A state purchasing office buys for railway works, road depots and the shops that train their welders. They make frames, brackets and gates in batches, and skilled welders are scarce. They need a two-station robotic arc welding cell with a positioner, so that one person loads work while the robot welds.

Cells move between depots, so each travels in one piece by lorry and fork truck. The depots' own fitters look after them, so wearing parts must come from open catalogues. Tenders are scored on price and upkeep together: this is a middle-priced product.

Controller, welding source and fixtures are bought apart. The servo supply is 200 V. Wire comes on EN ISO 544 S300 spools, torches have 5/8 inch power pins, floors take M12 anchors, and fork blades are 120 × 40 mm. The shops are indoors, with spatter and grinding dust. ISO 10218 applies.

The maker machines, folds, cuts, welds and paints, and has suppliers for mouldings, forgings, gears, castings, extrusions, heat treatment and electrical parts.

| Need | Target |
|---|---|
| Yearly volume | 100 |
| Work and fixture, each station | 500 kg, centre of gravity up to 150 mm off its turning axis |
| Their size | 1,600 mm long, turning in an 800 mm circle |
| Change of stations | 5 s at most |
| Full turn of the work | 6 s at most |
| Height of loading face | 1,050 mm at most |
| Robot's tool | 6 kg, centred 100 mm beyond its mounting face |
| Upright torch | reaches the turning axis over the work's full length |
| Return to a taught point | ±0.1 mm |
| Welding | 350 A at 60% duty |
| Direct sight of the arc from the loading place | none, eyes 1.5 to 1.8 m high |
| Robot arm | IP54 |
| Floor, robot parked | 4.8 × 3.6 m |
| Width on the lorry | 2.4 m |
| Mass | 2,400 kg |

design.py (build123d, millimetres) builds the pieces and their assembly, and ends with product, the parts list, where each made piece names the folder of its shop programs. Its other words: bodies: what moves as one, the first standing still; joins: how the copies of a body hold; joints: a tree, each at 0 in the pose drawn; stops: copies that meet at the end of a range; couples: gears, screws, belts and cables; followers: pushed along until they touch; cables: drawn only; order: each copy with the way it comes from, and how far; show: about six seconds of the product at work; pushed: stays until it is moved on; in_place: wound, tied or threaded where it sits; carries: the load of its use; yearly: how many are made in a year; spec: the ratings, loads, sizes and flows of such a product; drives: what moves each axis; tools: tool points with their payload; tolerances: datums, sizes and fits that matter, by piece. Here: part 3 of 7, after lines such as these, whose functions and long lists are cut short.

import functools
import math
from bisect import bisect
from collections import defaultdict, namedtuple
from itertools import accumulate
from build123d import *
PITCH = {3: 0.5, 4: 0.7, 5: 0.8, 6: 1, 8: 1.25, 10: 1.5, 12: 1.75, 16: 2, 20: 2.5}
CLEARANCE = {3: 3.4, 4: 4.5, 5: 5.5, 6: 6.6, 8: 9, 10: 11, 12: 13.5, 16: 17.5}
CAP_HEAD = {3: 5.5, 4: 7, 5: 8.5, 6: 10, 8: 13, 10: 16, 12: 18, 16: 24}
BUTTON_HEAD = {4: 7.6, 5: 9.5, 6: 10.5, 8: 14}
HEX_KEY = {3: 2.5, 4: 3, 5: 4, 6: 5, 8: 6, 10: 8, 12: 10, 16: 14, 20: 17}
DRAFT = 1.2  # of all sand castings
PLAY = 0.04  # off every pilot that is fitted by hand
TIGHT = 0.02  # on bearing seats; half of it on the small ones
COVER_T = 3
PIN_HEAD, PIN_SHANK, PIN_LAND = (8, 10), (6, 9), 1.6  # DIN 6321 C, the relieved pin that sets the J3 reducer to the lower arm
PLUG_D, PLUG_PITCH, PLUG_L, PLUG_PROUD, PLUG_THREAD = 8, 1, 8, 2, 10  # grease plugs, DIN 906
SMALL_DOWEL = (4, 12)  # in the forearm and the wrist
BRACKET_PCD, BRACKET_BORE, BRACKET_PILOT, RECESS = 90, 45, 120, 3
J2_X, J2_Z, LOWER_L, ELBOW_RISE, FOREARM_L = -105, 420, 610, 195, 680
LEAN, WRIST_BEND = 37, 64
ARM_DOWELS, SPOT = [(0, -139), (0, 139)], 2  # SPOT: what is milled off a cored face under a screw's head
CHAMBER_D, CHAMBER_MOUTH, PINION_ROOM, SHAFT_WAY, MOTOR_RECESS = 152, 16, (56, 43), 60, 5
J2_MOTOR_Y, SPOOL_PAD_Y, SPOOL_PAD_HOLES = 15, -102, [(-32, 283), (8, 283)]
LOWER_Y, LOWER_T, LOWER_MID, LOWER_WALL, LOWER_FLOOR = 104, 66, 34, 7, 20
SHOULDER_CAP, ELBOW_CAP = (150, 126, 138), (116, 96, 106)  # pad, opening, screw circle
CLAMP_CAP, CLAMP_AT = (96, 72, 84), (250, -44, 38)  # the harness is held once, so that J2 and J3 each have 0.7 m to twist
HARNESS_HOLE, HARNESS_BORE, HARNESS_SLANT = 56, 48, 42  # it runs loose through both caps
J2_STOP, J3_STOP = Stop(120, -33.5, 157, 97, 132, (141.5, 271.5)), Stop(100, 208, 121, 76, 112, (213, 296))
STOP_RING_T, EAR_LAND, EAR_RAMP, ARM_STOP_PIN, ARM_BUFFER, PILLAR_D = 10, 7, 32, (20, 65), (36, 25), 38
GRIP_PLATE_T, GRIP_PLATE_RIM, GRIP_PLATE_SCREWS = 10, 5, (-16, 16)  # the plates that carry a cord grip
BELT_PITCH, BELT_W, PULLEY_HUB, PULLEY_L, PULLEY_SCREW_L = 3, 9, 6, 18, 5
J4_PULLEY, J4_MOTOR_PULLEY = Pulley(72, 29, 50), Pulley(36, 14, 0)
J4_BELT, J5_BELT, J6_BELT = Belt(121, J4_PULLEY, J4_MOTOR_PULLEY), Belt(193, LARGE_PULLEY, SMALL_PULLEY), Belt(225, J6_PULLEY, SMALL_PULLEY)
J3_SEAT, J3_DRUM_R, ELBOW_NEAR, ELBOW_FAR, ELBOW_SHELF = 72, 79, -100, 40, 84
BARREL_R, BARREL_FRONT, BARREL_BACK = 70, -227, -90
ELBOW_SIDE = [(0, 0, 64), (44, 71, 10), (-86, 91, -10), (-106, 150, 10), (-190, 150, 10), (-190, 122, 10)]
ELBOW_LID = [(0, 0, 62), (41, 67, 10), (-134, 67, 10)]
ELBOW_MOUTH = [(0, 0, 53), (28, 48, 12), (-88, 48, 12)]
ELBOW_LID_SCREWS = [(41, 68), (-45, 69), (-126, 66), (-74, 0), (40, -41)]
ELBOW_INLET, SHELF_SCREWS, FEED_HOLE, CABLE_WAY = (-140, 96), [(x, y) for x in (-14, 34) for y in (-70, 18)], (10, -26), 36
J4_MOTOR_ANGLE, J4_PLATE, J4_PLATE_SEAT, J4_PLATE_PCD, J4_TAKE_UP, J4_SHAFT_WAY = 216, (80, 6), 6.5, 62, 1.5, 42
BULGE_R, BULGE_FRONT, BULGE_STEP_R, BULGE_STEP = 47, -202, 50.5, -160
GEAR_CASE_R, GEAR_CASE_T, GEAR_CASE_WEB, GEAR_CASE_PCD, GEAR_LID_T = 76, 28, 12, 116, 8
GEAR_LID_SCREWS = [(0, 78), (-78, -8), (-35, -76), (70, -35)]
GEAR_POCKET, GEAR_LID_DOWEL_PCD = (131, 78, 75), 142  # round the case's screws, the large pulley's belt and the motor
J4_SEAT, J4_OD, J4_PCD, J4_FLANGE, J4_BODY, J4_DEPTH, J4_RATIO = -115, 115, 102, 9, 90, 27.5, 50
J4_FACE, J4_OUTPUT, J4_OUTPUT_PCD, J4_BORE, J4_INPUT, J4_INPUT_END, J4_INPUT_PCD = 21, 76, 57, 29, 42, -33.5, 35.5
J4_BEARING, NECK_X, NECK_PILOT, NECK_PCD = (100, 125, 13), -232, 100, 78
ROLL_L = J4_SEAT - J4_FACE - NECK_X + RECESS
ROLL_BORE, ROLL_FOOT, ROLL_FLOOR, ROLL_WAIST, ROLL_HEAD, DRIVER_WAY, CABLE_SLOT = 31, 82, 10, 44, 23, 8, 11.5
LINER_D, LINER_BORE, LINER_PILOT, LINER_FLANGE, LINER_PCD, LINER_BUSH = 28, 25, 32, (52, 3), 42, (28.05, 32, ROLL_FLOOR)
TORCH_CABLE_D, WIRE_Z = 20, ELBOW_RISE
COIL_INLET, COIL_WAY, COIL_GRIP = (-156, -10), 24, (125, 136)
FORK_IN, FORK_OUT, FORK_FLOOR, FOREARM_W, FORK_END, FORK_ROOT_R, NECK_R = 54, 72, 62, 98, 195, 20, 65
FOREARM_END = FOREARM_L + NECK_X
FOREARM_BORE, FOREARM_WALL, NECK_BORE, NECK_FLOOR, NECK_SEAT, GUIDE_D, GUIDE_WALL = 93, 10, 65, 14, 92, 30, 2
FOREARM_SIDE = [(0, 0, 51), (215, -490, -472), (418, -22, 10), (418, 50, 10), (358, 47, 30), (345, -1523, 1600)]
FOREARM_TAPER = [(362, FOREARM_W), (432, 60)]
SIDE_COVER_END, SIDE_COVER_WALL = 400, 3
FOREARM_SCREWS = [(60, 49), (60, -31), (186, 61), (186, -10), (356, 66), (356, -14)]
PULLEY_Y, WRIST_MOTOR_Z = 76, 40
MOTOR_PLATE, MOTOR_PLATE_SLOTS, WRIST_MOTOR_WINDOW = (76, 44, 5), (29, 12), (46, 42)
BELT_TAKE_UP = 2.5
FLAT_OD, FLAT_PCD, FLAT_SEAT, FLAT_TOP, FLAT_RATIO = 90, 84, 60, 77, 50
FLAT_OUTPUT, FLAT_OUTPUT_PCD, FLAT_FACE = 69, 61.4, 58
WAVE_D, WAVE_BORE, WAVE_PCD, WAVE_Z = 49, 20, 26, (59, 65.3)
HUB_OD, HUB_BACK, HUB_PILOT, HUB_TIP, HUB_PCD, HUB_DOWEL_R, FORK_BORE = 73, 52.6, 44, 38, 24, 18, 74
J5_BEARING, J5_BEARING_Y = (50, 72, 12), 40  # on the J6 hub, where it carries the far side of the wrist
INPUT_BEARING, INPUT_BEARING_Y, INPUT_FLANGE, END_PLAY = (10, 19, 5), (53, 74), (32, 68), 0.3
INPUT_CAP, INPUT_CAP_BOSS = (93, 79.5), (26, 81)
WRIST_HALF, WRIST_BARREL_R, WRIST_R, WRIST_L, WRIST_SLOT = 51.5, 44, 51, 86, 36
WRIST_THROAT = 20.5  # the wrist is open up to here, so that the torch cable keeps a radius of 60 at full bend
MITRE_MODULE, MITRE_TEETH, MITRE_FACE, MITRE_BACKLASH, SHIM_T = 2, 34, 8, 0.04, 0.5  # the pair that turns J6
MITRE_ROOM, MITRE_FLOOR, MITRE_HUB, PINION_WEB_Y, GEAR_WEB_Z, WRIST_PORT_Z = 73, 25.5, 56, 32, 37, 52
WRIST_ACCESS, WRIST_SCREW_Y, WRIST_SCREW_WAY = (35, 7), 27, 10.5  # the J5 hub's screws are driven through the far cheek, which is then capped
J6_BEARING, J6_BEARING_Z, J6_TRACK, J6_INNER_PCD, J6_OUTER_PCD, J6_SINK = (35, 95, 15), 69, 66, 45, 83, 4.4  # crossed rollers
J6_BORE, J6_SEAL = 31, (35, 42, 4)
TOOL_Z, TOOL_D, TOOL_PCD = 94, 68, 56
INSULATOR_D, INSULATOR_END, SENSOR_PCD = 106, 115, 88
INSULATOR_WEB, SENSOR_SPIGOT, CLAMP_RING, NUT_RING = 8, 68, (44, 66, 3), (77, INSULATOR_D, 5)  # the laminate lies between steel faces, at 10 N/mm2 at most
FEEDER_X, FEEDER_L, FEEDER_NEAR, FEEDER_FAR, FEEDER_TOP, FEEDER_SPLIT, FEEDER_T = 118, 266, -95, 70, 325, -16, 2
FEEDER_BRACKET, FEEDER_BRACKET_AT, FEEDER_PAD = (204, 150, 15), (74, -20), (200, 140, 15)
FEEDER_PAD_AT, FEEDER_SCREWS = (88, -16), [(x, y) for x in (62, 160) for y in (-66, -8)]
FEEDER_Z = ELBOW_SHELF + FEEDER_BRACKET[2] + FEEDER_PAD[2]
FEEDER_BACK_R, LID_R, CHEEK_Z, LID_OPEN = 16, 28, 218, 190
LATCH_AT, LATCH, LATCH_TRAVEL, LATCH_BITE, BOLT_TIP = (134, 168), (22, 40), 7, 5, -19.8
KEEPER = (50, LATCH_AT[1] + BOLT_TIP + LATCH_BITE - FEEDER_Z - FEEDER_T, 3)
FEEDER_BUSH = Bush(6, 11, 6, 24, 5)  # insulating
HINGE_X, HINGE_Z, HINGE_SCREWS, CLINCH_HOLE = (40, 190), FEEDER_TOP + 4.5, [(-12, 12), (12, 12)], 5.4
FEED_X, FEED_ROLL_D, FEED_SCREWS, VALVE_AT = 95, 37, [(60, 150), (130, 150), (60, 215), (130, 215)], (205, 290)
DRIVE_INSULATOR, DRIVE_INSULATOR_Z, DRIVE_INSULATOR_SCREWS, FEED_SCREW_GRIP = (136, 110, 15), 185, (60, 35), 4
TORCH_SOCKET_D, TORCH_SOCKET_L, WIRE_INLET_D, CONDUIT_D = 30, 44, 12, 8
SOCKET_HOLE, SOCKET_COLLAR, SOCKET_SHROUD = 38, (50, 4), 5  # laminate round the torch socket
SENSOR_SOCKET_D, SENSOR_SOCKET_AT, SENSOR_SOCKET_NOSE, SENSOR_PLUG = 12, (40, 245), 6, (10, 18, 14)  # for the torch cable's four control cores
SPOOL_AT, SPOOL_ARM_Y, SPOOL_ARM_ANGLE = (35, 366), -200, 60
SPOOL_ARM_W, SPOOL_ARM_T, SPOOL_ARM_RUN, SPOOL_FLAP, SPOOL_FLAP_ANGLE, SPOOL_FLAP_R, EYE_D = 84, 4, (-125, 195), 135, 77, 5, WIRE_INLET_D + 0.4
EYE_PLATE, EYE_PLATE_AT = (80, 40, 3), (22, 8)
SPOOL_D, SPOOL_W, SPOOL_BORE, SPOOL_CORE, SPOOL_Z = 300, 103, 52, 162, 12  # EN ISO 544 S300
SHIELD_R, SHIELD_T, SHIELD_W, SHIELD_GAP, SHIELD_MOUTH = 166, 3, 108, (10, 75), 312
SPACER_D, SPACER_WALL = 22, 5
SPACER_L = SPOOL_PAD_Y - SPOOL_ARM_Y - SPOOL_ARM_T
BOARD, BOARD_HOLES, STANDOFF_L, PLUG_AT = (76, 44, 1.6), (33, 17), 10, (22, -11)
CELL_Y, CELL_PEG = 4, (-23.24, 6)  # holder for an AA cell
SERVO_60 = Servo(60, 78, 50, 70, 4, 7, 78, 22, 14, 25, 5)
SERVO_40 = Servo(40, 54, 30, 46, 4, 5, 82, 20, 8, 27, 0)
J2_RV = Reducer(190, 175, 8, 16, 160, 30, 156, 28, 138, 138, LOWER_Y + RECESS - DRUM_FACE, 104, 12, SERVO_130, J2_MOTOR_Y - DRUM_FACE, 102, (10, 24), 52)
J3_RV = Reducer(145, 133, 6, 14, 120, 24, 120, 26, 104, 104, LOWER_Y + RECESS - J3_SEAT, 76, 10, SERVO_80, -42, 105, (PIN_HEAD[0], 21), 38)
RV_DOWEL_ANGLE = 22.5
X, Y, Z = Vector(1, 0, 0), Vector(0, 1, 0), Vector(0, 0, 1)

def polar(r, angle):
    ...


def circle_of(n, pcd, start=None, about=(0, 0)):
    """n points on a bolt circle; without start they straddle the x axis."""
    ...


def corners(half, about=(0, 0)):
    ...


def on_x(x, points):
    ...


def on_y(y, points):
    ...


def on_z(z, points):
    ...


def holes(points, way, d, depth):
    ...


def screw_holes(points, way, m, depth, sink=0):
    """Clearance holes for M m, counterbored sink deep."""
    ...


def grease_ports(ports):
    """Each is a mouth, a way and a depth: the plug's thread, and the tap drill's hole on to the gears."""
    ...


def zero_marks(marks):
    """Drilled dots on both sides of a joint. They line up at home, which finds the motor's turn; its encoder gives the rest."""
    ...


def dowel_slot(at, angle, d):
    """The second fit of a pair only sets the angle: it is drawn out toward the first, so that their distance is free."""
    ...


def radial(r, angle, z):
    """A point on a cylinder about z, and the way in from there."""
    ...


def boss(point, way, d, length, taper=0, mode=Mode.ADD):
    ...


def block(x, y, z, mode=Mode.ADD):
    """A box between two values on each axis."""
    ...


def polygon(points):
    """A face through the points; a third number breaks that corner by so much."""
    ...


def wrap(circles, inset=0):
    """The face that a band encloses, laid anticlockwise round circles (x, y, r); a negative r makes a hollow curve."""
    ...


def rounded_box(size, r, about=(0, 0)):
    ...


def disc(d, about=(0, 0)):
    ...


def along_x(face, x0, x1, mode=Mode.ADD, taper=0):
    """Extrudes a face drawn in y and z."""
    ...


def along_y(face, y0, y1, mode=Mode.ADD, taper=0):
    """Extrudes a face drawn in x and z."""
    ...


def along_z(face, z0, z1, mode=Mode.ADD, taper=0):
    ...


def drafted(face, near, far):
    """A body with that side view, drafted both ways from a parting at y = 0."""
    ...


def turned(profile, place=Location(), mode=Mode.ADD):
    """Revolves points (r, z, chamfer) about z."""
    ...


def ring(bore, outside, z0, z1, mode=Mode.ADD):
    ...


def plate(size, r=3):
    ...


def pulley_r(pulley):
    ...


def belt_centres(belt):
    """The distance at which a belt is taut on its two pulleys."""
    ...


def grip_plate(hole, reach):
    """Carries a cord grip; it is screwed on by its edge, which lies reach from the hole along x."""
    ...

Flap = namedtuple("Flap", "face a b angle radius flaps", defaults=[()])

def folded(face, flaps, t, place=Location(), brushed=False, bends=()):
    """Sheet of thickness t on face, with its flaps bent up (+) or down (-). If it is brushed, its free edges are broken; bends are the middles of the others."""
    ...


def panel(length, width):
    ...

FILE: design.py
def stop_ring(stop, reducer, zero):
    """Each ear has a square face toward the pin and a ramp behind it; the notch meets the lower arm's zero mark."""
    along_z(disc(2 * stop.rim), 0, STOP_RING_T)
    for face, s in zip(stop.faces, (1, -1)):
        along_z(polygon([polar(stop.rim - 6, face), (*polar(stop.tip, face), 1), polar(stop.tip, face + s * EAR_LAND), polar(stop.rim - 3, face + s * EAR_RAMP)]), 0, STOP_RING_T)
    along_z(Rot(0, 0, zero) * polygon([(stop.rim - 2, 0), (stop.rim + 1, -3), (stop.rim + 1, 3)]), 0, STOP_RING_T, Mode.SUBTRACT)
    holes([(0, 0, 0)], Z, stop.bore, STOP_RING_T)
    screw_holes(on_z(0, circle_of(12, reducer.pcd, 0)), Z, reducer.screw, STOP_RING_T)


def make_j2_stop_ring():
    with BuildPart() as p:
        stop_ring(J2_STOP, J2_RV, LEAN + 90)
    return p.part


def make_j3_stop_ring():
    with BuildPart() as p:
        stop_ring(J3_STOP, J3_RV, LEAN + 90)
    return p.part


def arm_cap(sizes):
    along_z(disc(sizes[0]), 0, COVER_T)
    screw_holes(on_z(0, circle_of(4, sizes[2])), Z, 4, COVER_T)


def make_shoulder_cap():
    with BuildPart() as p:
        arm_cap(SHOULDER_CAP)
        holes([(0, 0, 0)], Z, HARNESS_HOLE, COVER_T)
    return p.part


def make_elbow_cap():
    with BuildPart() as p:
        arm_cap(ELBOW_CAP)
        holes([(0, 0, 0)], Z, HARNESS_HOLE, COVER_T)
    return p.part


def make_clamp_cap():
    with BuildPart() as p:
        arm_cap(CLAMP_CAP)
        screw_holes([(0, y, 0) for y in GRIP_PLATE_SCREWS], Z, 5, COVER_T)
    return p.part


def make_harness_anchor():
    with BuildPart() as p:  # hangs under the clamp cap
        grip_plate(CABLE_WAY, LOWER_T - CLAMP_AT[2])
    return p.part


# ---------------------------------------------------------------- arm: elbow and J4

def about_j4(points):
    return [(y, ELBOW_RISE + z) for y, z in points]


J4_MOTOR_AT = polar(belt_centres(J4_BELT), J4_MOTOR_ANGLE)
BULGE_AT, = about_j4([J4_MOTOR_AT])
ELBOW_STOCK = 3
ELBOW_MARKS = [((BARREL_FRONT + 20, 0, ELBOW_RISE + BARREL_R), -Z)]


@functools.cache
def elbow_body():
    with BuildPart() as p:
        add(drafted(wrap(ELBOW_SIDE), ELBOW_NEAR + 2, ELBOW_FAR))
        along_y(wrap(ELBOW_LID, 0.5), ELBOW_NEAR + 3, ELBOW_NEAR - ELBOW_STOCK, taper=3)  # seat of the cover
        along_y(disc(2 * J3_DRUM_R), 0, J3_SEAT + ELBOW_STOCK, taper=DRAFT)
        add(drafted(rounded_box((76, 24), 5, (10, ELBOW_SHELF - 8)), -86, 32))  # seat of the feeder
        for section, front in ((disc(2 * BARREL_R, (0, ELBOW_RISE)), BARREL_FRONT - 4), (wrap([(*BULGE_AT, BULGE_R), (-5, BULGE_AT[1], BULGE_R + 2)]), BULGE_FRONT),
                               (wrap([(y, BULGE_AT[1] + rise, BULGE_STEP_R) for y, rise in ((BULGE_AT[0], 4.5), (-25, 6.5))]), BULGE_STEP)):
            with BuildPart():  # barrel of J4, and the stepped bulge for its motor
                along_x(section, -250, -70)
                add(drafted(polygon([(front, 60), (BARREL_BACK + 4.5, 60), (BARREL_BACK + 4.5, 290), (front, 290)]), -140, 90), mode=Mode.INTERSECT)
    return p.part


@functools.cache
def elbow_room():
    with BuildPart() as p:
        along_y(wrap([(0, 0, 55), (35, 61, 10), (-121, 61, 10)]), ELBOW_NEAR + 13, ELBOW_FAR - 9)
        along_y(wrap([(-114, 56, 8), (-114, 116, 8), (-176, 117, 8)]), ELBOW_NEAR + 13, ELBOW_FAR - 9)
        along_y(wrap(ELBOW_MOUTH), ELBOW_NEAR - ELBOW_STOCK, ELBOW_NEAR + 13)
        along_y(disc(110), ELBOW_FAR - 9, J3_SEAT + ELBOW_STOCK)
        along_x(disc(2 * BULGE_R - 13, BULGE_AT), BULGE_FRONT + 8, BARREL_BACK + 5)
        along_x(disc(44, *about_j4([polar(J4_OD / 2 + 1, J4_MOTOR_ANGLE)])), BULGE_FRONT + 8, J4_SEAT)
        along_x(disc(J4_OD + 3, (0, ELBOW_RISE)), BARREL_FRONT - 4, J4_SEAT - 3)
        along_x(disc(J4_BODY - 6, (0, ELBOW_RISE)), J4_SEAT - 3, BARREL_BACK + 5)
        along_z(disc(COIL_WAY, COIL_INLET), COIL_GRIP[0] - 5, COIL_GRIP[1] + 10)
    return p.part


def make_elbow():
    with BuildPart() as p:
        add(elbow_body())
        add(elbow_room(), mode=Mode.SUBTRACT)
        block((BARREL_FRONT - 10, BARREL_FRONT), (-80, 80), (110, 280), Mode.SUBTRACT)
        block((BARREL_BACK, BARREL_BACK + 10), (-140, 80), (ELBOW_SHELF + 2, 280), Mode.SUBTRACT)
        block((-35, 55), (-100, 40), (ELBOW_SHELF, ELBOW_SHELF + 10), Mode.SUBTRACT)
        block((-150, 70), (ELBOW_NEAR - 10, ELBOW_NEAR), (-70, 80), Mode.SUBTRACT)
        holes([(0, J3_SEAT + 10, 0)], -Y, 2 * J3_DRUM_R + 4, 10)
        # J3
        holes([(0, J3_SEAT, 0)], -Y, J3_RV.body + PLAY, J3_RV.depth + 2)
        holes(on_y(J3_SEAT, circle_of(12, J3_RV.pcd, 0)), -Y, 6, 20)
        holes(on_y(ELBOW_NEAR, ELBOW_LID_SCREWS), Y, 4, 10)
        holes(on_y(ELBOW_FAR, [ELBOW_INLET]), -Y, CABLE_WAY, 10)
        # J4
        holes([(BARREL_FRONT, 0, ELBOW_RISE)], X, J4_BEARING[1] - TIGHT, J4_BEARING[2])
        holes([(J4_SEAT - 5, 0, ELBOW_RISE)], X, J4_OD + 2, 5)
        holes([(J4_SEAT, 0, ELBOW_RISE)], X, J4_BODY + PLAY, 30)
        holes(on_x(J4_SEAT, about_j4(circle_of(12, J4_PCD))), X, 4, BARREL_BACK - J4_SEAT)
        holes(on_x(BARREL_BACK, about_j4(circle_of(4, GEAR_CASE_PCD, 0))), -X, 5, 15)
        # feeder
        holes(on_z(ELBOW_SHELF, SHELF_SCREWS), -Z, 8, 16)
        holes(on_z(ELBOW_SHELF, [FEED_HOLE]), -Z, CABLE_WAY, 14)
        zero_marks(ELBOW_MARKS)
    return p.part


def make_elbow_cover():
    with BuildPart() as p:  # z runs outward; its dome clears the J3 encoder
        along_z(wrap(ELBOW_LID, 0.5), 0, 6)
        chamfer(p.faces().sort_by(Axis.Z)[-1].edges(), 1.5)
        turned([(0, 6), (45, 6), (44, 30, 4), (0, 30)])
        turned([(0, 0), (41.5, 0), (41, 27, 3), (0, 27)], mode=Mode.SUBTRACT)
        screw_holes(on_z(0, ELBOW_LID_SCREWS), Z, 4, 6)
    return p.part


GEAR_CASE = [(0, 0, GEAR_CASE_R), (*J4_MOTOR_AT, 45)]
GEAR_LID_DOWELS = circle_of(2, GEAR_LID_DOWEL_PCD, J4_MOTOR_ANGLE - 90)
GEAR_LID_SLOT = dowel_slot(GEAR_LID_DOWELS[1], J4_MOTOR_ANGLE - 90, SMALL_DOWEL[0])
J4_PLATE_HOLES = circle_of(4, J4_PLATE_PCD, J4_MOTOR_ANGLE, J4_MOTOR_AT)


def gear_case_outline():
    """Round both pulleys, with ears for the screws."""
    face = wrap(GEAR_CASE).fuse(*[disc(16, at) for at in GEAR_LID_SCREWS[::3]]).clean().face()
    nooks = [v for v in face.vertices() if any(abs(math.dist((v.X, v.Y), at) - 8) < 0.01 for at in GEAR_LID_SCREWS[::3]) and abs(math.hypot(v.X, v.Y) - GEAR_CASE_R) < 1]
    return face.fillet_2d(9, nooks)


def gear_pocket():
    screws, belt, motor = GEAR_POCKET
    return disc(screws).fuse(wrap([(0, 0, belt / 2), (*J4_MOTOR_AT, belt / 2 - pulley_r(J4_MOTOR_PULLEY))]), disc(motor, J4_MOTOR_AT)).clean().face()


def take_up(at, d):
    """A slot along the J4 belt."""
    return wrap([(at[0] + x, at[1] + y, d / 2) for x, y in (polar(s * J4_TAKE_UP, J4_MOTOR_ANGLE) for s in (-1, 1))])


def make_gear_case():
    with BuildPart() as p:  # z runs back from the elbow; the belt in it runs dry
        along_z(gear_case_outline(), 0, GEAR_CASE_T)
        along_z(gear_pocket(), GEAR_CASE_WEB, GEAR_CASE_T, Mode.SUBTRACT)
        holes([(0, 0, 0)], Z, J4_BODY + PLAY, RECESS)  # the reducer's body centres it
        holes([(0, 0, 0)], Z, SHAFT_WAY, GEAR_CASE_WEB)
        along_z(take_up(J4_MOTOR_AT, J4_PLATE[0] + 0.5), 0, J4_PLATE_SEAT, Mode.SUBTRACT)
        holes([(*J4_MOTOR_AT, 0)], Z, J4_SHAFT_WAY, GEAR_CASE_WEB)
        for at in J4_PLATE_HOLES:
            along_z(take_up(at, CLEARANCE[4]), 0, GEAR_CASE_WEB, Mode.SUBTRACT)
        screw_holes(on_z(GEAR_CASE_WEB, circle_of(4, GEAR_CASE_PCD, 0)), -Z, 5, GEAR_CASE_WEB, 6)
        holes(on_z(GEAR_CASE_T, GEAR_LID_SCREWS), -Z, 4, 14)
        holes(on_z(GEAR_CASE_T, GEAR_LID_DOWELS), -Z, SMALL_DOWEL[0] - TIGHT, SMALL_DOWEL[1] / 2)
    return p.part


def make_j4_motor_plate():
    with BuildPart() as p:  # slides in the gear case to tighten the belt
        ring(SERVO_60.pilot + 0.2, J4_PLATE[0], 0, J4_PLATE[1])
        holes(on_z(0, circle_of(4, SERVO_60.pcd) + circle_of(4, J4_PLATE_PCD, 0)), Z, 4, J4_PLATE[1])
    return p.part


def make_gear_lid():
    with BuildPart() as p:  # two dowels bring its bore, and with it the cable liner, onto the J4 axis
        along_z(gear_case_outline(), 0, GEAR_LID_T)
        holes([(0, 0, 0)], Z, LINER_PILOT + PLAY, GEAR_LID_T)
        holes(on_z(0, circle_of(3, LINER_PCD)), Z, 4, GEAR_LID_T)
        holes(on_z(0, GEAR_LID_DOWELS[:1]), Z, SMALL_DOWEL[0] + TIGHT, GEAR_LID_T)
        along_z(GEAR_LID_SLOT, 0, GEAR_LID_T, Mode.SUBTRACT)
        screw_holes(on_z(0, GEAR_LID_SCREWS), Z, 4, GEAR_LID_T)
    return p.part


COIL_OUTLET = wrap([(*polar(J4_OUTPUT_PCD / 2 + 1.5, 90 + s * 15), CABLE_SLOT / 2) for s in (-1, 1)])  # joins two of the roll tube's driver ways


def make_roll_tube():
    with BuildPart() as p:  # from the J4 reducer's output to the forearm; it slides into its bearing, with retaining compound
        journal, nose, pilot, seat = (J4_BEARING[0] - TIGHT) / 2, (NECK_PILOT - PLAY) / 2, (J4_OUTPUT + PLAY) / 2, (LINER_BUSH[1] - TIGHT) / 2
        foot, waist, bore, head = ROLL_FOOT / 2, ROLL_WAIST / 2, ROLL_BORE / 2, ROLL_L - ROLL_HEAD
        collar = (J4_SEAT - J4_FACE - BARREL_FRONT + 0.4, ROLL_L - RECESS - 0.5)  # shuts the bearing in
        turned([(seat, 0, 0.3), (pilot, 0), (pilot, -2, 0.5), (foot, -2, 0.5), (foot, ROLL_FLOOR, 1), (waist, ROLL_FLOOR, 1.5), (waist, head, 1), (journal, head, 1), (journal, collar[0]),
                (53, collar[0], 0.3), (53, collar[1], 0.3), (nose, collar[1]), (nose, ROLL_L, 0.5), (bore, ROLL_L, 0.5), (bore, LINER_BUSH[2]), (seat, LINER_BUSH[2])])
        screw_holes(on_z(0, circle_of(12, J4_OUTPUT_PCD)), Z, 4, ROLL_FLOOR)
        holes(on_z(ROLL_L, circle_of(12, J4_OUTPUT_PCD)), -Z, DRIVER_WAY, ROLL_HEAD)
        along_z(COIL_OUTLET, head, ROLL_L, Mode.SUBTRACT)
        holes(on_z(ROLL_L, circle_of(8, NECK_PCD)), -Z, 6, 19)
    return p.part


LINER_SEAT = BARREL_BACK + GEAR_CASE_T + GEAR_LID_T
LINER_L = LINER_SEAT - (J4_SEAT - J4_FACE - LINER_BUSH[2]) - 0.5


def make_cable_liner():
    with BuildPart() as p:  # stands still round the torch cable, piloted in the lid and borne by a bush in the roll tube; z runs toward the wrist
        r, bore, pilot, (flange, thick) = (LINER_D - PLAY) / 2, LINER_BORE / 2, LINER_PILOT / 2, LINER_FLANGE
        turned([(bore, -thick, 2), (flange / 2, -thick, 0.5), (flange / 2, 0, 0.5), (pilot, 0), (pilot, GEAR_LID_T - 1, 0.5), (r, GEAR_LID_T - 1), (r, LINER_L, 0.5), (bore, LINER_L, 0.5)])
        screw_holes(on_z(0, circle_of(3, LINER_PCD)), -Z, 4, thick)
    return p.part


# ---------------------------------------------------------------- arm: forearm and wrist

WRIST_MOTORS = {side: (math.sqrt(belt_centres(belt) ** 2 - WRIST_MOTOR_Z ** 2), WRIST_MOTOR_Z) for side, belt in ((-1, J5_BELT), (1, J6_BELT))}
FORK_STOCK = 2.5

FOREARM_MARKS = [((FOREARM_END - 8, 0, NECK_R), -Z), ((-FOREARM_SIDE[0][2] - 0.5, -(FORK_IN + FORK_FLOOR) / 2, 0), X)]
WRIST_ZERO = Vector(math.sin(math.radians(WRIST_BEND)), 0, math.cos(math.radians(WRIST_BEND)))  # straight ahead of the forearm, at home
WRIST_MARKS = [(WRIST_ZERO * WRIST_BARREL_R - Y * (WRIST_HALF - 5), -WRIST_ZERO), radial(WRIST_R + 0.5, 0, J6_BEARING_Z - 4)]
WRIST_PORTS = [(*radial(WRIST_R + 0.5, a, WRIST_PORT_Z), WRIST_R - MITRE_ROOM / 2 + 1.5) for a in (0, 180)]
INSULATOR_MARKS = [radial(INSULATOR_D / 2, 0, 7)]
HUB_HOLES, HUB_DOWEL = circle_of(6, HUB_PCD), [(HUB_DOWEL_R, 0)]


def forearm_plan():
    """Full width over the fork, then drawn in to the neck."""
    (x0, y0), (x1, y1) = FOREARM_TAPER
    return polygon([(-100, -y0), (x0, -y0), (x1, -y1), (x1, y1), (x0, y0), (-100, y0)])


@functools.cache
def forearm_body():
    with BuildPart() as p:
        add(drafted(wrap(FOREARM_SIDE, -1), -FORK_OUT - FORK_STOCK, FORK_OUT + FORK_STOCK))
        along_z(forearm_plan(), -100, 100, Mode.INTERSECT)
        turned([(0, FORK_END - 12), (52, FORK_END - 2), (54, 340), (NECK_R, 428), (NECK_R, FOREARM_END + 2), (0, FOREARM_END + 6)], Rot(0, 90, 0))  # belly and neck
        for s in (-1, 1):  # lightening
            along_y(wrap([(84, 12, 28), (150, 22, 30)]), s * (FORK_OUT + FORK_STOCK), s * FORK_FLOOR, Mode.SUBTRACT, taper=8)
    return p.part


@functools.cache
def forearm_room():
    with BuildPart() as p:
        along_z(rounded_box((FORK_END + 80, 2 * FORK_IN), FORK_ROOT_R, (FORK_END / 2 - 40, 0)), -70, 85)
        along_x(disc(2 * FORK_IN - 2), FORK_END - FORK_ROOT_R, FORK_END)  # room for the grommet's lip
        front = FORK_END + FOREARM_WALL  # this wall shuts the motors off from the arc
        along_y(polygon([(front, -10), (415, -12), (415, 52), (358, 69), (290, 68), (front, 63)]), -FORK_IN, FORK_IN)
        along_x(disc(FOREARM_BORE), FORK_END, FOREARM_END - NECK_FLOOR - SPOT)
        along_x(disc(NECK_BORE - 2 * SPOT), FORK_END, FOREARM_END + 6)
    return p.part


def make_forearm():
    with BuildPart() as p:
        add(forearm_body())
        add(forearm_room(), mode=Mode.SUBTRACT)
        block((-100, FOREARM_END), (-FORK_OUT, FORK_OUT), (-100, 100), Mode.INTERSECT)
        holes([(FOREARM_END, 0, 0)], -X, NECK_PILOT, RECESS)
        holes([(FOREARM_END, 0, 0)], -X, NECK_BORE, NECK_FLOOR)
        holes([(FOREARM_END - NECK_FLOOR, 0, 0)], -X, NECK_SEAT, SPOT)  # back-faced for the screws' heads
        screw_holes(on_x(FOREARM_END, circle_of(8, NECK_PCD)), -X, 6, NECK_FLOOR)
        zero_marks(FOREARM_MARKS)
        for s, at in WRIST_MOTORS.items():  # a reducer and a motor on each side: J5 near, J6 far
            holes([(0, s * FORK_OUT, 0)], Y * -s, FLAT_OD + PLAY, FORK_OUT - FLAT_SEAT)
            holes([(0, s * FORK_OUT, 0)], Y * -s, FORK_BORE, FORK_OUT - FORK_IN)
            holes(on_y(s * FLAT_SEAT, circle_of(12, FLAT_PCD)), Y * -s, 3, FLAT_SEAT - FORK_IN)
            along_y(rounded_box((MOTOR_PLATE[0] + 6, MOTOR_PLATE[1] + 4), 6, at), s * FORK_OUT, s * FORK_FLOOR, Mode.SUBTRACT)
            along_y(rounded_box(WRIST_MOTOR_WINDOW, 6, at), s * FORK_OUT, s * FORK_IN, Mode.SUBTRACT)
            holes(on_y(s * FORK_FLOOR, corners(MOTOR_PLATE_SLOTS, at)), Y * -s, 4, FORK_FLOOR - FORK_IN)
            holes(on_y(s * FORK_OUT, FOREARM_SCREWS), Y * -s, 4, 13)
    return p.part


GUIDE_L = FOREARM_END - FORK_END + 2


def make_guide_tube():
    with BuildPart() as p:  # takes the torch cable through the closed motor room
        ring(GUIDE_D - 2 * GUIDE_WALL, GUIDE_D, 0, GUIDE_L)
    return p.part


def belt_cover_pocket():
    """Inside the wall, round the screw bosses."""
    bosses = [(*at, -7.5) for at in FOREARM_SCREWS]
    return wrap([(0, 0, 47.5), bosses[1], (118, -12, 12), bosses[3], (235, -3, 12), (334, -10, 12), (334, 61, 12), (235, 57, 12), bosses[2], (125, 48, 12), bosses[0]])


def belt_cover():
    """For the near side: x and y as the forearm's x and z, z outward."""
    high, ((x0, y0), (x1, y1)) = FOREARM_W - FORK_OUT, FOREARM_TAPER
    with BuildPart() as p:
        along_z(wrap(FOREARM_SIDE, 0.5), 0, high)
        fillet(p.faces().sort_by(Axis.Z)[-1].edges(), 5)
        along_y(polygon([(x0, y0 - FORK_OUT), (x1, y1 - FORK_OUT), (x1, high + 1), (x0, high + 1)]), -100, 100, Mode.SUBTRACT)
        block((SIDE_COVER_END, 450), (-100, 100), (0, high), Mode.SUBTRACT)
        along_z(belt_cover_pocket(), 0, high - SIDE_COVER_WALL, Mode.SUBTRACT)
        screw_holes(on_z(high, FOREARM_SCREWS), -Z, 4, high, high - 12)
    return p.part


def make_j5_belt_cover():
    with BuildPart() as p:
        add(belt_cover())
    return p.part


def make_j6_belt_cover():
    with BuildPart() as p:
        add(mirror(belt_cover(), Plane.XZ, mode=Mode.PRIVATE))
    return p.part


def make_motor_plate():
    with BuildPart() as p:  # its slots tighten the belt
        plate(MOTOR_PLATE, 5)
        holes([(0, 0, 0)], Z, SERVO_40.pilot + 0.2, MOTOR_PLATE[2])
        holes(on_z(0, circle_of(4, SERVO_40.pcd)), Z, 4, MOTOR_PLATE[2])
        for x, y in corners(MOTOR_PLATE_SLOTS):
            along_z(wrap([(x - BELT_TAKE_UP, y, CLEARANCE[4] / 2), (x + BELT_TAKE_UP, y, CLEARANCE[4] / 2)]), 0, MOTOR_PLATE[2], Mode.SUBTRACT)
    return p.part


@functools.cache
def wrist_body():
    with BuildPart() as p:
        along_y(disc(2 * WRIST_BARREL_R), -60, 60)
        turned([(0, 5), (41, 5), (WRIST_R, 46), (WRIST_R, WRIST_L + 10), (0, WRIST_L + 10)])
        with BuildPart(mode=Mode.INTERSECT):  # stock and draft on the three faces
            for x in (-60, 60):
                along_x(polygon([(-WRIST_HALF - 3, -60), (WRIST_HALF + 3, -60), (WRIST_HALF + 3, WRIST_L + 3), (-WRIST_HALF - 3, WRIST_L + 3)]), 0, x, taper=DRAFT)
    return p.part


def make_wrist():
    with BuildPart() as p:
        add(wrist_body())
        block((-60, 60), (-WRIST_HALF, WRIST_HALF), (-60, WRIST_L), Mode.INTERSECT)
        block((-60, 60), (-WRIST_SLOT / 2, WRIST_SLOT / 2), (-60, WRIST_THROAT), Mode.SUBTRACT)  # the torch cable swings in this slot
        # J6: bearing, room for the gear, seal
        holes([(0, 0, WRIST_L)], -Z, J6_BEARING[1] + PLAY, WRIST_L - J6_BEARING_Z)
        holes(on_z(J6_BEARING_Z, circle_of(8, J6_OUTER_PCD)), -Z, 4, 13)
        holes([(0, 0, WRIST_L)], -Z, MITRE_ROOM, WRIST_L - MITRE_FLOOR)
        holes([(0, 0, MITRE_FLOOR)], -Z, *J6_SEAL[1:])
        holes([(0, 0, MITRE_FLOOR)], -Z, WRIST_SLOT, MITRE_FLOOR - WRIST_THROAT)
        # far cheek: one bore for the pinion and its bearing
        holes([(0, WRIST_HALF, 0)], -Y, J5_BEARING[1] + TIGHT, WRIST_HALF - MITRE_FLOOR)
        holes([(0, 0, 0)], Y, WRIST_ACCESS[0], MITRE_FLOOR)
        # near cheek: seat of the J5 hub
        holes([(0, -WRIST_HALF, 0)], Y, J5_BEARING[0] + PLAY, WRIST_HALF - J5_BEARING_Y + END_PLAY)
        holes([(0, -WRIST_HALF, 0)], Y, HUB_PILOT + 1, WRIST_HALF - HUB_TIP)
        screw_holes(on_y(-HUB_TIP, HUB_HOLES), Y, 5, HUB_TIP)
        holes(on_y(0, HUB_HOLES), -Y, WRIST_SCREW_WAY, WRIST_SCREW_Y)
        holes(on_y(-HUB_TIP, HUB_DOWEL), Y, SMALL_DOWEL[0] + TIGHT, SMALL_DOWEL[1] / 2 + 1)
        grease_ports(WRIST_PORTS)
        zero_marks(WRIST_MARKS)
    return p.part


HUB_SCREW_Y = HUB_BACK + 3.2


def make_wrist_hub():
    with BuildPart() as p:  # on a flat reducer's output: that of J5 carries the wrist, that of J6 the pinion
        pilot, journal, shoulder = HUB_PILOT / 2, (J5_BEARING[0] + TIGHT / 2) / 2, J5_BEARING_Y + J5_BEARING[2]
        rim, register, seat, floor = HUB_OD / 2, (FLAT_OUTPUT + PLAY) / 2, (INPUT_BEARING[1] - TIGHT / 2) / 2, INPUT_BEARING_Y[0]
        turned([(0, HUB_TIP), (pilot, HUB_TIP, 0.3), (pilot, J5_BEARING_Y), (journal, J5_BEARING_Y, 0.5), (journal, shoulder), (journal + 2, shoulder), (journal + 2, HUB_BACK), (rim, HUB_BACK, 0.5),
                (rim, FLAT_FACE + 1.5, 0.3), (register, FLAT_FACE + 1.5, 0.3), (register, FLAT_FACE), (seat, FLAT_FACE, 0.3), (seat, floor), (seat - 1.5, floor), (seat - 1.5, floor - 1), (0, floor - 1)])
        screw_holes(on_z(HUB_BACK, circle_of(12, FLAT_OUTPUT_PCD)), Z, 3, FLAT_FACE - HUB_BACK, HUB_SCREW_Y - HUB_BACK)
        holes(on_z(HUB_TIP, HUB_HOLES), Z, 5, 12.5)
        holes(on_z(HUB_TIP, HUB_DOWEL), Z, SMALL_DOWEL[0] - TIGHT, SMALL_DOWEL[1] / 2)
    return p.part


INPUT_END, INPUT_FLAT = PULLEY_Y + PULLEY_L, INPUT_BEARING[0] / 2 - 1


def make_input_shaft():
    with BuildPart() as p:  # carries a wave generator between two bearings, into which it slides with retaining compound
        r, pilot, (flange, top), (inner, outer) = (INPUT_BEARING[0] - TIGHT) / 2, (WAVE_BORE - TIGHT) / 2, INPUT_FLANGE, INPUT_BEARING_Y
        shoulder = inner + INPUT_BEARING[2] + END_PLAY
        turned([(0, inner), (r, inner, 0.5), (r, shoulder), (r + 1, shoulder), (r + 1, WAVE_Z[0]), (pilot, WAVE_Z[0], 0.5), (pilot, WAVE_Z[1]), (flange / 2, WAVE_Z[1], 0.3), (flange / 2, top, 0.3),
                (r + 1, top), (r + 1, outer), (r, outer), (r, INPUT_END, 0.5), (0, INPUT_END)])
        screw_holes(on_z(top, circle_of(4, WAVE_PCD)), -Z, 3, top - WAVE_Z[1])
        block((INPUT_FLAT, 2 * r), (-r, r), (PULLEY_Y + PULLEY_HUB, INPUT_END), Mode.SUBTRACT)  # for the pulley's screw
    return p.part


def make_input_cap():
    with BuildPart() as p:  # shuts a flat reducer, on whose rim it is centred, and holds the outer bearing
        (outside, top), (hub, end), low = INPUT_CAP, INPUT_CAP_BOSS, INPUT_BEARING_Y[1]
        seat, floor, register = (INPUT_BEARING[1] - TIGHT / 2) / 2, low + INPUT_BEARING[2], (FLAT_OD + PLAY) / 2
        turned([(seat, low, 0.3), (hub / 2, low), (hub / 2, FLAT_TOP), (register, FLAT_TOP), (register, low, 0.3), (outside / 2, low, 0.3), (outside / 2, top, 0.5),
                (hub / 2, top), (hub / 2, end, 0.5), (seat - 1.5, end, 0.3), (seat - 1.5, floor), (seat, floor)])
        screw_holes(on_z(top, circle_of(12, FLAT_PCD)), -Z, 3, top - FLAT_TOP)
    return p.part


def make_pinion_shim():
    with BuildPart() as p:  # its thickness is chosen at assembly, and sets the mitre gears' backlash
        along_z(disc(HUB_PILOT - 1), 0, SHIM_T)
        screw_holes(on_z(0, HUB_HOLES), Z, 5, SHIM_T)
        screw_holes(on_z(0, HUB_DOWEL), Z, SMALL_DOWEL[0], SHIM_T)
    return p.part


J6_BEARING_TOP = J6_BEARING_Z + J6_BEARING[2]
FLANGE_SCREWS, GEAR_SCREWS = circle_of(4, J6_INNER_PCD), circle_of(4, J6_INNER_PCD, 0)  # by turns, in the inner ring's eight threads


def make_tool_flange():
    with BuildPart() as p:  # hollow, six M4 and a 4 mm dowel on 56; its tube centres bearing and gear, and keeps the torch cable from the grease
        bore, tube, land = J6_BORE / 2, (J6_BEARING[0] - TIGHT) / 2, J6_TRACK / 2 - 2.5
        turned([(bore, WRIST_THROAT, 0.8), (tube, WRIST_THROAT, 0.7), (tube, J6_BEARING_TOP), (land, J6_BEARING_TOP), (land, J6_BEARING_TOP + 1), (TOOL_D / 2, J6_BEARING_TOP + 1, 0.3),
                (TOOL_D / 2, TOOL_Z, 0.5), (bore, TOOL_Z, 0.5)])
        screw_holes(on_z(TOOL_Z, FLANGE_SCREWS), -Z, 4, TOOL_Z - J6_BEARING_TOP, J6_SINK)
        holes(on_z(TOOL_Z, circle_of(6, TOOL_PCD)), -Z, 4, TOOL_Z - J6_BEARING_TOP)
        holes([(TOOL_PCD / 2, 0, TOOL_Z)], -Z, SMALL_DOWEL[0] - TIGHT, SMALL_DOWEL[1] / 2)
    return p.part


INSULATOR_LIP = 2


def make_torch_insulator():
    with BuildPart() as p:  # z runs from the tool flange; a pilot and a dowel on each side set the torch, and no screw bears on it
        top, pilot, spigot = INSULATOR_END - TOOL_Z, (TOOL_D + 0.1) / 2, (SENSOR_SPIGOT + 0.1) / 2
        hub, rebate = (NUT_RING[0] - 0.4) / 2, NUT_RING[2] - INSULATOR_LIP
        turned([(J6_BORE / 2, 0, 0.5), (pilot, 0), (pilot, -INSULATOR_LIP, 0.5), (hub, -INSULATOR_LIP, 0.5), (hub, rebate), (INSULATOR_D / 2, rebate, 0.3), (INSULATOR_D / 2, top, 1),
                (spigot, top, 0.5), (spigot, INSULATOR_WEB), (J6_BORE / 2, INSULATOR_WEB, 0.5)])
        screw_holes(on_z(0, circle_of(6, TOOL_PCD)), Z, 4, INSULATOR_WEB)
        screw_holes(on_z(top, circle_of(4, SENSOR_PCD)), -Z, 5, top - rebate)
        holes([(TOOL_PCD / 2, 0, 0)], Z, SMALL_DOWEL[0] + TIGHT, INSULATOR_WEB)
        holes([(SENSOR_PCD / 2, 0, top)], -Z, SMALL_DOWEL[0] - TIGHT, SMALL_DOWEL[1] / 2)
        zero_marks(INSULATOR_MARKS)
    return p.part


def make_clamp_ring():
    with BuildPart() as p:  # under the heads of the insulator's screws
        ring(*CLAMP_RING[:2], 0, CLAMP_RING[2])
        screw_holes(on_z(0, circle_of(6, TOOL_PCD)), Z, 4, CLAMP_RING[2])
    return p.part


def make_nut_ring():
    with BuildPart() as p:  # bonded behind the insulator, clear of the tool flange; the torch is screwed into it
        ring(*NUT_RING[:2], 0, NUT_RING[2])
        holes(on_z(0, circle_of(4, SENSOR_PCD)), Z, 5, NUT_RING[2])
    return p.part


# ---------------------------------------------------------------- wire feeder and spool

def shifted(points, origin):
    return [(x - origin[0], y - origin[1]) for x, y in points]


def make_feeder_bracket():
    with BuildPart() as p:
        plate(FEEDER_BRACKET, 5)
        screw_holes(on_z(FEEDER_BRACKET[2], shifted(SHELF_SCREWS, FEEDER_BRACKET_AT)), -Z, 8, FEEDER_BRACKET[2], 9)
        holes(on_z(0, shifted(FEEDER_SCREWS, FEEDER_BRACKET_AT)), Z, 6, FEEDER_BRACKET[2])
        holes(on_z(0, shifted([FEED_HOLE], FEEDER_BRACKET_AT)), Z, CABLE_WAY, FEEDER_BRACKET[2])
    return p.part


def make_feeder_pad():
    with BuildPart() as p:
        plate(FEEDER_PAD, 5)
        holes(on_z(0, shifted(FEEDER_SCREWS, FEEDER_PAD_AT)), Z, FEEDER_BUSH.hole, FEEDER_PAD[2])
        holes(on_z(0, shifted([FEED_HOLE], FEEDER_PAD_AT)), Z, CABLE_WAY, FEEDER_PAD[2])
    return p.part


def make_feeder_bush():
    with BuildPart() as p:  # with the pad, a second insulation between the feeder and the arm; its collar stands on z = 0
        b = FEEDER_BUSH
        bore, shank = CLEARANCE[b.screw] / 2, b.hole / 2 - 0.1
        turned([(bore, -b.length), (shank, -b.length, 0.3), (shank, 0), (b.collar / 2, 0), (b.collar / 2, b.high, 0.3), (bore, b.high)])
    return p.part


INSULATOR_HOLES = corners(DRIVE_INSULATOR_SCREWS, (FEED_X, DRIVE_INSULATOR_Z))


def make_drive_insulator():
    with BuildPart() as p:  # keeps the live drive from the case; z runs from the wall, and the drive's screws lie deep in that side
        about = (FEED_X, DRIVE_INSULATOR_Z)
        plate(DRIVE_INSULATOR, 5)
        screw_holes(on_z(0, shifted(FEED_SCREWS, about)), Z, 5, DRIVE_INSULATOR[2], DRIVE_INSULATOR[2] - FEED_SCREW_GRIP)
        holes(on_z(0, shifted(INSULATOR_HOLES, about)), Z, 5, DRIVE_INSULATOR[2])
    return p.part


def make_socket_bush():
    with BuildPart() as p:  # keeps the torch socket from the case and from fingers; its collar stands on z = 0
        bore, sleeve, rim, seat = TORCH_SOCKET_D / 2 + 0.1, SOCKET_HOLE / 2, SOCKET_COLLAR[0] / 2, SOCKET_COLLAR[1]
        turned([(bore, 0.2 - FEEDER_T), (sleeve, 0.2 - FEEDER_T, 0.3), (sleeve, 0), (rim, 0), (rim, seat + SOCKET_SHROUD, 1), (sleeve, seat + SOCKET_SHROUD, 0.5), (sleeve, seat), (bore, seat)])
    return p.part


def make_socket_washer():
    with BuildPart() as p:
        ring(TORCH_SOCKET_D + 0.2, SOCKET_COLLAR[0], 0, SOCKET_COLLAR[1])
    return p.part


def feeder_case_blank():
    """Floor, far wall and half the roof."""
    t, half, far = FEEDER_T, FEEDER_L / 2, FEEDER_FAR - 2 * FEEDER_T
    floor = polygon([(-half, FEEDER_NEAR + t), (half, FEEDER_NEAR + t), (half, far), (-half, far)])
    floor = floor.cut(*[disc(FEEDER_BUSH.hole, at) for at in shifted(FEEDER_SCREWS, (FEEDER_X, 0))], disc(CABLE_WAY, *shifted([FEED_HOLE], (FEEDER_X, 0))))
    high = FEEDER_TOP - FEEDER_Z - 3 * t - FEEDER_BACK_R
    on_wall = lambda x, z: (z - FEEDER_Z - 2 * t, FEEDER_X + half - x)
    wall = panel(high, FEEDER_L).cut(*[disc(CLEARANCE[5], on_wall(*at)) for at in [*INSULATOR_HOLES, *VALVE_SCREWS]])
    eave = FEEDER_FAR - t - FEEDER_BACK_R - FEEDER_SPLIT
    roof = panel(eave - 1, FEEDER_L).cut(*[disc(CLINCH_HOLE, (eave - y, FEEDER_X + half - at - x)) for at in HINGE_X for x, y in HINGE_SCREWS])
    roof = Flap(roof, (high, 0), (high, FEEDER_L), 90, FEEDER_BACK_R)
    return floor, [Flap(wall, (half, far), (-half, far), 90, t, [roof])]


VALVE_SCREWS = [(VALVE_AT[0] + s * 10, VALVE_AT[1]) for s in (-1, 1)]


def make_feeder_case():
    with BuildPart() as p:
        folded(*feeder_case_blank(), FEEDER_T)
    return p.part


def feeder_end(opening):
    """Drawn in y and z about J3."""
    t = FEEDER_T
    near, far, low, top = FEEDER_NEAR + t, FEEDER_FAR - t, FEEDER_Z + t, FEEDER_TOP - t
    along_z(wrap([(near + 1, low + 1, 1), (far - 3, low + 3, 3), (far - FEEDER_BACK_R - 0.5, top - FEEDER_BACK_R - 0.5, FEEDER_BACK_R + 0.5), (near + LID_R + 1, top - LID_R - 1, LID_R + 1)]), 0, t)
    holes([(0, WIRE_Z, 0)], Z, opening + 0.4, t)


def make_feeder_front():
    with BuildPart() as p:
        feeder_end(SOCKET_HOLE)
        holes(on_z(0, [SENSOR_SOCKET_AT]), Z, SENSOR_SOCKET_D + 0.4, FEEDER_T)
    return p.part


def make_feeder_back():
    with BuildPart() as p:
        feeder_end(WIRE_INLET_D)
    return p.part


def make_latch_keeper():
    with BuildPart() as p:  # stands on the floor, just inside the lid
        half, high = KEEPER[0] / 2, KEEPER[1]
        along_z(polygon([(-half, 0), (half, 0), (half, high, 3), (-half, high, 3)]), 0, KEEPER[2])
    return p.part


LID_L = FEEDER_L + 2 * FEEDER_T + 2


def feeder_lid_blank():
    """The near side, drawn in -x and z about J3, and its half of the roof."""
    half, top = LID_L / 2, FEEDER_TOP - FEEDER_T - LID_R
    side = polygon([(-half, FEEDER_Z + 3), (half, FEEDER_Z + 3), (half, top), (-half, top)]).cut(rounded_box(LATCH, 2, (FEEDER_X - LATCH_AT[0], LATCH_AT[1])))
    return side, [Flap(panel(FEEDER_SPLIT - 1 - FEEDER_NEAR - FEEDER_T - LID_R, LID_L), (half, top), (-half, top), 90, LID_R)]


def make_feeder_lid():
    with BuildPart() as p:
        folded(*feeder_lid_blank(), FEEDER_T)
    return p.part


def make_lid_cheek():
    with BuildPart() as p:  # drawn in y and z about J3
        near, top = FEEDER_NEAR + FEEDER_T, FEEDER_TOP - FEEDER_T
        along_z(wrap([(near + 2, CHEEK_Z + 2, 2), (FEEDER_SPLIT - 3, CHEEK_Z + 2, 2), (FEEDER_SPLIT - 3, top - 2, 2), (near + LID_R + 0.5, top - LID_R - 0.5, LID_R + 0.5)]), 0, FEEDER_T)
    return p.part


def about_spool(points):
    """From the turret's x and z to the spool arm's own x and y."""
    return [polar(math.hypot(x, z), math.degrees(math.atan2(z, x)) - SPOOL_ARM_ANGLE) for x, z in shifted(points, SPOOL_AT)]


def spool_arm_blank():
    (x0, x1), half = SPOOL_ARM_RUN, SPOOL_ARM_W / 2
    arm = polygon([(x0, -half, 8), (x1, -half), (x1, half), (x0, half, 8)]).cut(*[disc(CLEARANCE[10], at) for at in [(0, 0), *about_spool(SPOOL_PAD_HOLES)]])
    flap = polygon([(0, 0), (30, 0), (SPOOL_FLAP, 6, 6), (SPOOL_FLAP, SPOOL_ARM_W - 30, 6), (30, SPOOL_ARM_W), (0, SPOOL_ARM_W)]).cut(disc(EYE_D, (SPOOL_Z + SPOOL_W / 2, half)))
    return arm, [Flap(flap, (x1, -half), (x1, half), SPOOL_FLAP_ANGLE, SPOOL_FLAP_R)]


def make_spool_arm():
    with BuildPart() as p:  # its flap holds the end of the wire's conduit
        folded(*spool_arm_blank(), SPOOL_ARM_T, brushed=True)
    return p.part


def make_eye_plate():
    with BuildPart() as p:  # on the flap, under the wire eye
        along_z(rounded_box(EYE_PLATE, 10, EYE_PLATE_AT), 0, EYE_PLATE[2])
        holes([(0, 0, 0)], Z, EYE_D, EYE_PLATE[2])
    return p.part


def make_spool_spacer():
    with BuildPart() as p:
        r = SPACER_D / 2
        turned([(r - SPACER_WALL, 0), (r, 0), (r, SPACER_L), (r - SPACER_WALL, SPACER_L)])
    return p.part


SHIELD_SWEEP = 360 - (SHIELD_GAP[1] - SHIELD_GAP[0])


def shield_sector(inner, outer):
    """All round but the gap where the wire leaves."""
    start, middle, end = (SHIELD_GAP[1] + SHIELD_SWEEP * k / 2 for k in range(3))
    return Face(Wire([Edge.make_three_point_arc(*[polar(outer, a) for a in (start, middle, end)]), Edge.make_line(polar(outer, end), polar(inner, end)),
                      Edge.make_three_point_arc(*[polar(inner, a) for a in (end, middle, start)]), Edge.make_line(polar(inner, start), polar(outer, start))]))


def make_shield_back():
    with BuildPart() as p:
        along_z(disc(2 * SHIELD_R), 0, SHIELD_T)
        holes([(0, 0, 0)], Z, 40.4, SHIELD_T)
        holes(on_z(0, shifted(SPOOL_PAD_HOLES, SPOOL_AT)), Z, 18, SHIELD_T)
    return p.part


def make_shield_band():
    with BuildPart() as p:
        along_z(shield_sector(SHIELD_R - SHIELD_T, SHIELD_R), 0, SHIELD_W)
    return p.part


def make_shield_rim():
    with BuildPart() as p:
        along_z(shield_sector(SHIELD_MOUTH / 2, SHIELD_R + 6), 0, SHIELD_T)
    return p.part


def make_backup_board():
    with BuildPart() as p:
        plate(BOARD, 2)
        holes(on_z(0, corners(BOARD_HOLES)), Z, 3.2, BOARD[2])
        holes([(s * CELL_PEG[0], CELL_Y + s * CELL_PEG[1], 0) for s in (-1, 1)], Z, 2.65, BOARD[2])
    return p.part


# ---------------------------------------------------------------- bought parts

def hexagon(flats):
    return polygon(circle_of(6, flats / math.cos(math.pi / 6), 0))


def tap(taps):
    """Cuts tapped holes, each set given as points, way, thread and depth."""
    for points, way, m, depth in taps:
        holes(points, way, m, depth)


def threads(taps, male=False, pitch=None):
    return [{"male": male, "d": m, "pitch": pitch or PITCH[m], "from": list(p), "to": list(Vector(p) + way * depth)} for points, way, m, depth in taps for p in points]


@functools.cache
def make_screw(name):
    standard, size = name.split(" M")
    m, length = map(int, size.split("x"))
    r, key = m / 2, HEX_KEY[m]
    if standard == "ISO4762":
        head = [(r, 0), (CAP_HEAD[m] / 2, 0), (CAP_HEAD[m] / 2, m, m / 12), (0, m)]
    elif standard == "ISO7380":
        rim, key = BUTTON_HEAD[m] / 2, HEX_KEY[m] - 1
        head = [(r, 0), (rim, 0), (rim, 0.08 * m), (0.9 * rim, 0.22 * m), (0.42 * rim, 0.55 * m), (0, 0.55 * m)]
    elif standard == "ISO10642":
        head, key = [(r, -0.62 * m), (1.12 * m, 0), (0, 0)], HEX_KEY[m] - 1
    else:
        head, key = [(r, 0), (0, 0)], m / 2
    with BuildPart() as p:
        turned([(0, -length), (r, -length, min(0.6, 0.12 * m))] + head)
        along_z(hexagon(key), head[-1][1], head[-1][1] - 0.5 * m, Mode.SUBTRACT)
    return p.part


def make_grease_plug():
    return make_screw(f"DIN906 M{PLUG_D}x{PLUG_L}")


def make_pin(d, length, chamfer):
    with BuildPart() as p:
        turned([(0, -length), (d / 2, -length, chamfer), (d / 2, 0, chamfer), (0, 0)])
    return p.part


def make_dowel(d, length):
    with BuildPart() as p:
        turned([(0, 0), (d / 2, 0, d / 10), (d / 2, length, d / 10), (0, length)])
    return p.part


def make_relieved_pin():
    with BuildPart() as p:  # its head, under z = 0, bears with two lands that face along y, and is free along x
        (head, high), (shank, long) = PIN_HEAD, PIN_SHANK
        turned([(0, -high), (head / 2 - 1, -high), (head / 2, 4 - high), (head / 2, 0), (shank / 2, 0), (shank / 2, long, 0.5), (0, long)])
        for s in (-1, 1):
            relief = [(s * PIN_LAND / 2, -head / 2), (s * head, -head / 2), (s * head, head / 2), (s * PIN_LAND / 2, head / 2), (s * (head / 2 - 0.3), 0)]
            along_z(polygon(relief), -high, 0, Mode.SUBTRACT)
    return p.part


def make_nut(m, flats, high):
    with BuildPart() as p:
        along_z(hexagon(flats), 0, high)
        holes([(0, 0, 0)], Z, m, high)
    return p.part


def make_ring(bore, outside, high):
    with BuildPart() as p:
        ring(bore, outside, 0, high)
    return p.part


def make_race(size, outer):
    """One ring of a sealed ball bearing; the outer one is drawn with its balls and seals."""
    bore, outside, width = size
    between = bore + 0.32 * (outside - bore)
    seat, race = (outside / 2, between / 2 + 0.05) if outer else (bore / 2, between / 2)
    with BuildPart() as p:
        turned([(seat, 0, 0.3), (race, 0), (race, width), (seat, width, 0.3)])
    return p.part


# Servo motors: the mounting face is z = 0 and the shaft points up.

def servo_section(s):
    flat = s.pcd / 2 - CAP_HEAD[s.screw] / 2 - 1
    return (polygon(corners((s.frame / 2, s.frame / 2))[:2] + corners((s.frame / 2, s.frame / 2))[:1:-1]) & polygon(circle_of(4, 2 * flat * math.sqrt(2), 0))).face()


def brake_z(s):
    return -round(0.72 * s.body)


def motor_socket(s):
    """The foot of the one socket for power, brake and encoder."""
    return Vector(0, -0.405 * s.frame, -s.body)


@functools.cache
def make_stator(s):
    with BuildPart() as p:
        along_z((rounded_box((s.frame, s.frame), 1) & disc(s.corners)).face(), -s.flange, 0)
        along_z(servo_section(s), brake_z(s), -s.flange)
        boss((0, 0, 0), Z, s.pilot, 2.5 if s.frame < 100 else 4)
        holes([(0, 0, 4)], -Z, s.shaft + 0.1, s.body)
        holes([(0, 0, -s.flange - 3)], -Z, s.frame / 2 + 1, -brake_z(s) - s.flange - 6)
        screw_holes(on_z(0, circle_of(4, s.pcd)), -Z, s.screw, s.flange)
    return p.part


@functools.cache
def make_rotor(s):
    with BuildPart() as p:
        r, core, front, back = s.shaft / 2, s.frame / 4, -s.flange - 3.1, brake_z(s) + 3.1
        turned([(0, -s.body - 6), (r, -s.body - 6), (r, back), (core, back), (core, front), (r, front), (r, s.reach, 0.5), (0, s.reach)])
        if s.key:
            block((0, r + 0.4 * s.key), (-s.key / 2, s.key / 2), (7, s.reach - 2))
        else:
            block((r - 0.5, r + 1), (-r, r), (7, s.reach), Mode.SUBTRACT)
    return p.part


@functools.cache
def make_brake(s):
    with BuildPart() as p:
        along_z(servo_section(s), -s.body, brake_z(s))
        holes([(0, 0, -s.body)], Z, s.shaft + 0.1, s.body)
        boss(motor_socket(s), -Z, 0.17 * s.frame, 0.1 * s.frame + 4)
    return p.part


@functools.cache
def make_encoder(s):
    with BuildPart() as p:
        r, end = 0.31 * s.frame, -s.body - s.encoder
        turned([(0, end), (r, end, s.frame / 30), (r, -s.body), (s.shaft / 2 + 0.5, -s.body), (s.shaft / 2 + 0.5, -s.body - 7), (0, -s.body - 7)])
    return p.part


# RV reducers with the motor in line

def rv_input_d(r):
    return r.motor.shaft + 14


def rv_dowel(r):
    return polar(r.dowel_r, RV_DOWEL_ANGLE)


def rv_case_taps(r):
    return [(on_z(r.motor_z, circle_of(4, r.motor.pcd)), Z, r.motor.screw, 16)] if r is J3_RV else []


def rv_ports(r):
    return [(*radial(r.od / 2, a, r.flange / 2), PLUG_THREAD) for a in (105, 285)] if r is J3_RV else []


def rv_output_taps(r):
    return [(on_z(r.face, circle_of(8, r.tip_pcd, 0)), -Z, r.tip_screw, 26)]


@functools.cache
def make_rv_case(r):
    with BuildPart() as p:
        turned([(0, -r.depth), (r.body / 2, -r.depth, 1), (r.body / 2, 0), (r.od / 2, 0, 0.5), (r.od / 2, r.flange, 1), (r.nose / 2, r.flange), (r.nose / 2, r.top, 1), (0, r.top)])
        if rv_case_taps(r):  # with its own motor flange
            boss((0, 0, r.motor_z), Z, r.motor.corners + 2, -r.motor_z - r.depth)
            holes([(0, 0, r.motor_z)], Z, r.motor.pilot + PLAY, 4)
            tap(rv_case_taps(r))
            holes([(0, 0, r.top)], -Z, r.output + 0.1, r.top + r.depth - 4)
            holes([(0, 0, 0)], -Z, rv_input_d(r) + 0.1, 80)
        else:  # open at the back, where the carrier lies bare and the housing closes the grease chamber
            holes([(0, 0, r.top)], -Z, r.output + 0.1, r.top + r.depth)
        screw_holes(on_z(0, circle_of(12, r.pcd, 0)), Z, r.screw, r.flange)
        grease_ports(rv_ports(r))
    return p.part


@functools.cache
def make_rv_output(r):
    with BuildPart() as p:
        step = [(r.output / 2, r.face - 6), (r.tip / 2, r.face - 6)] if r.tip < r.output else []
        turned([(0, 4.1 - r.depth), (r.output / 2, 4.1 - r.depth), *step, (r.tip / 2, r.face, 0.5), (0, r.face)])
        holes([(0, 0, -r.depth)], Z, rv_input_d(r) + 0.1, r.depth + 15.1)
        tap(rv_output_taps(r))
        holes(on_z(r.face, [rv_dowel(r)]), -Z, r.dowel[0] + (TIGHT if r is J3_RV else -TIGHT), r.dowel[1] / 2)  # J3's pin is fast in the arm, and slides in here
    return p.part
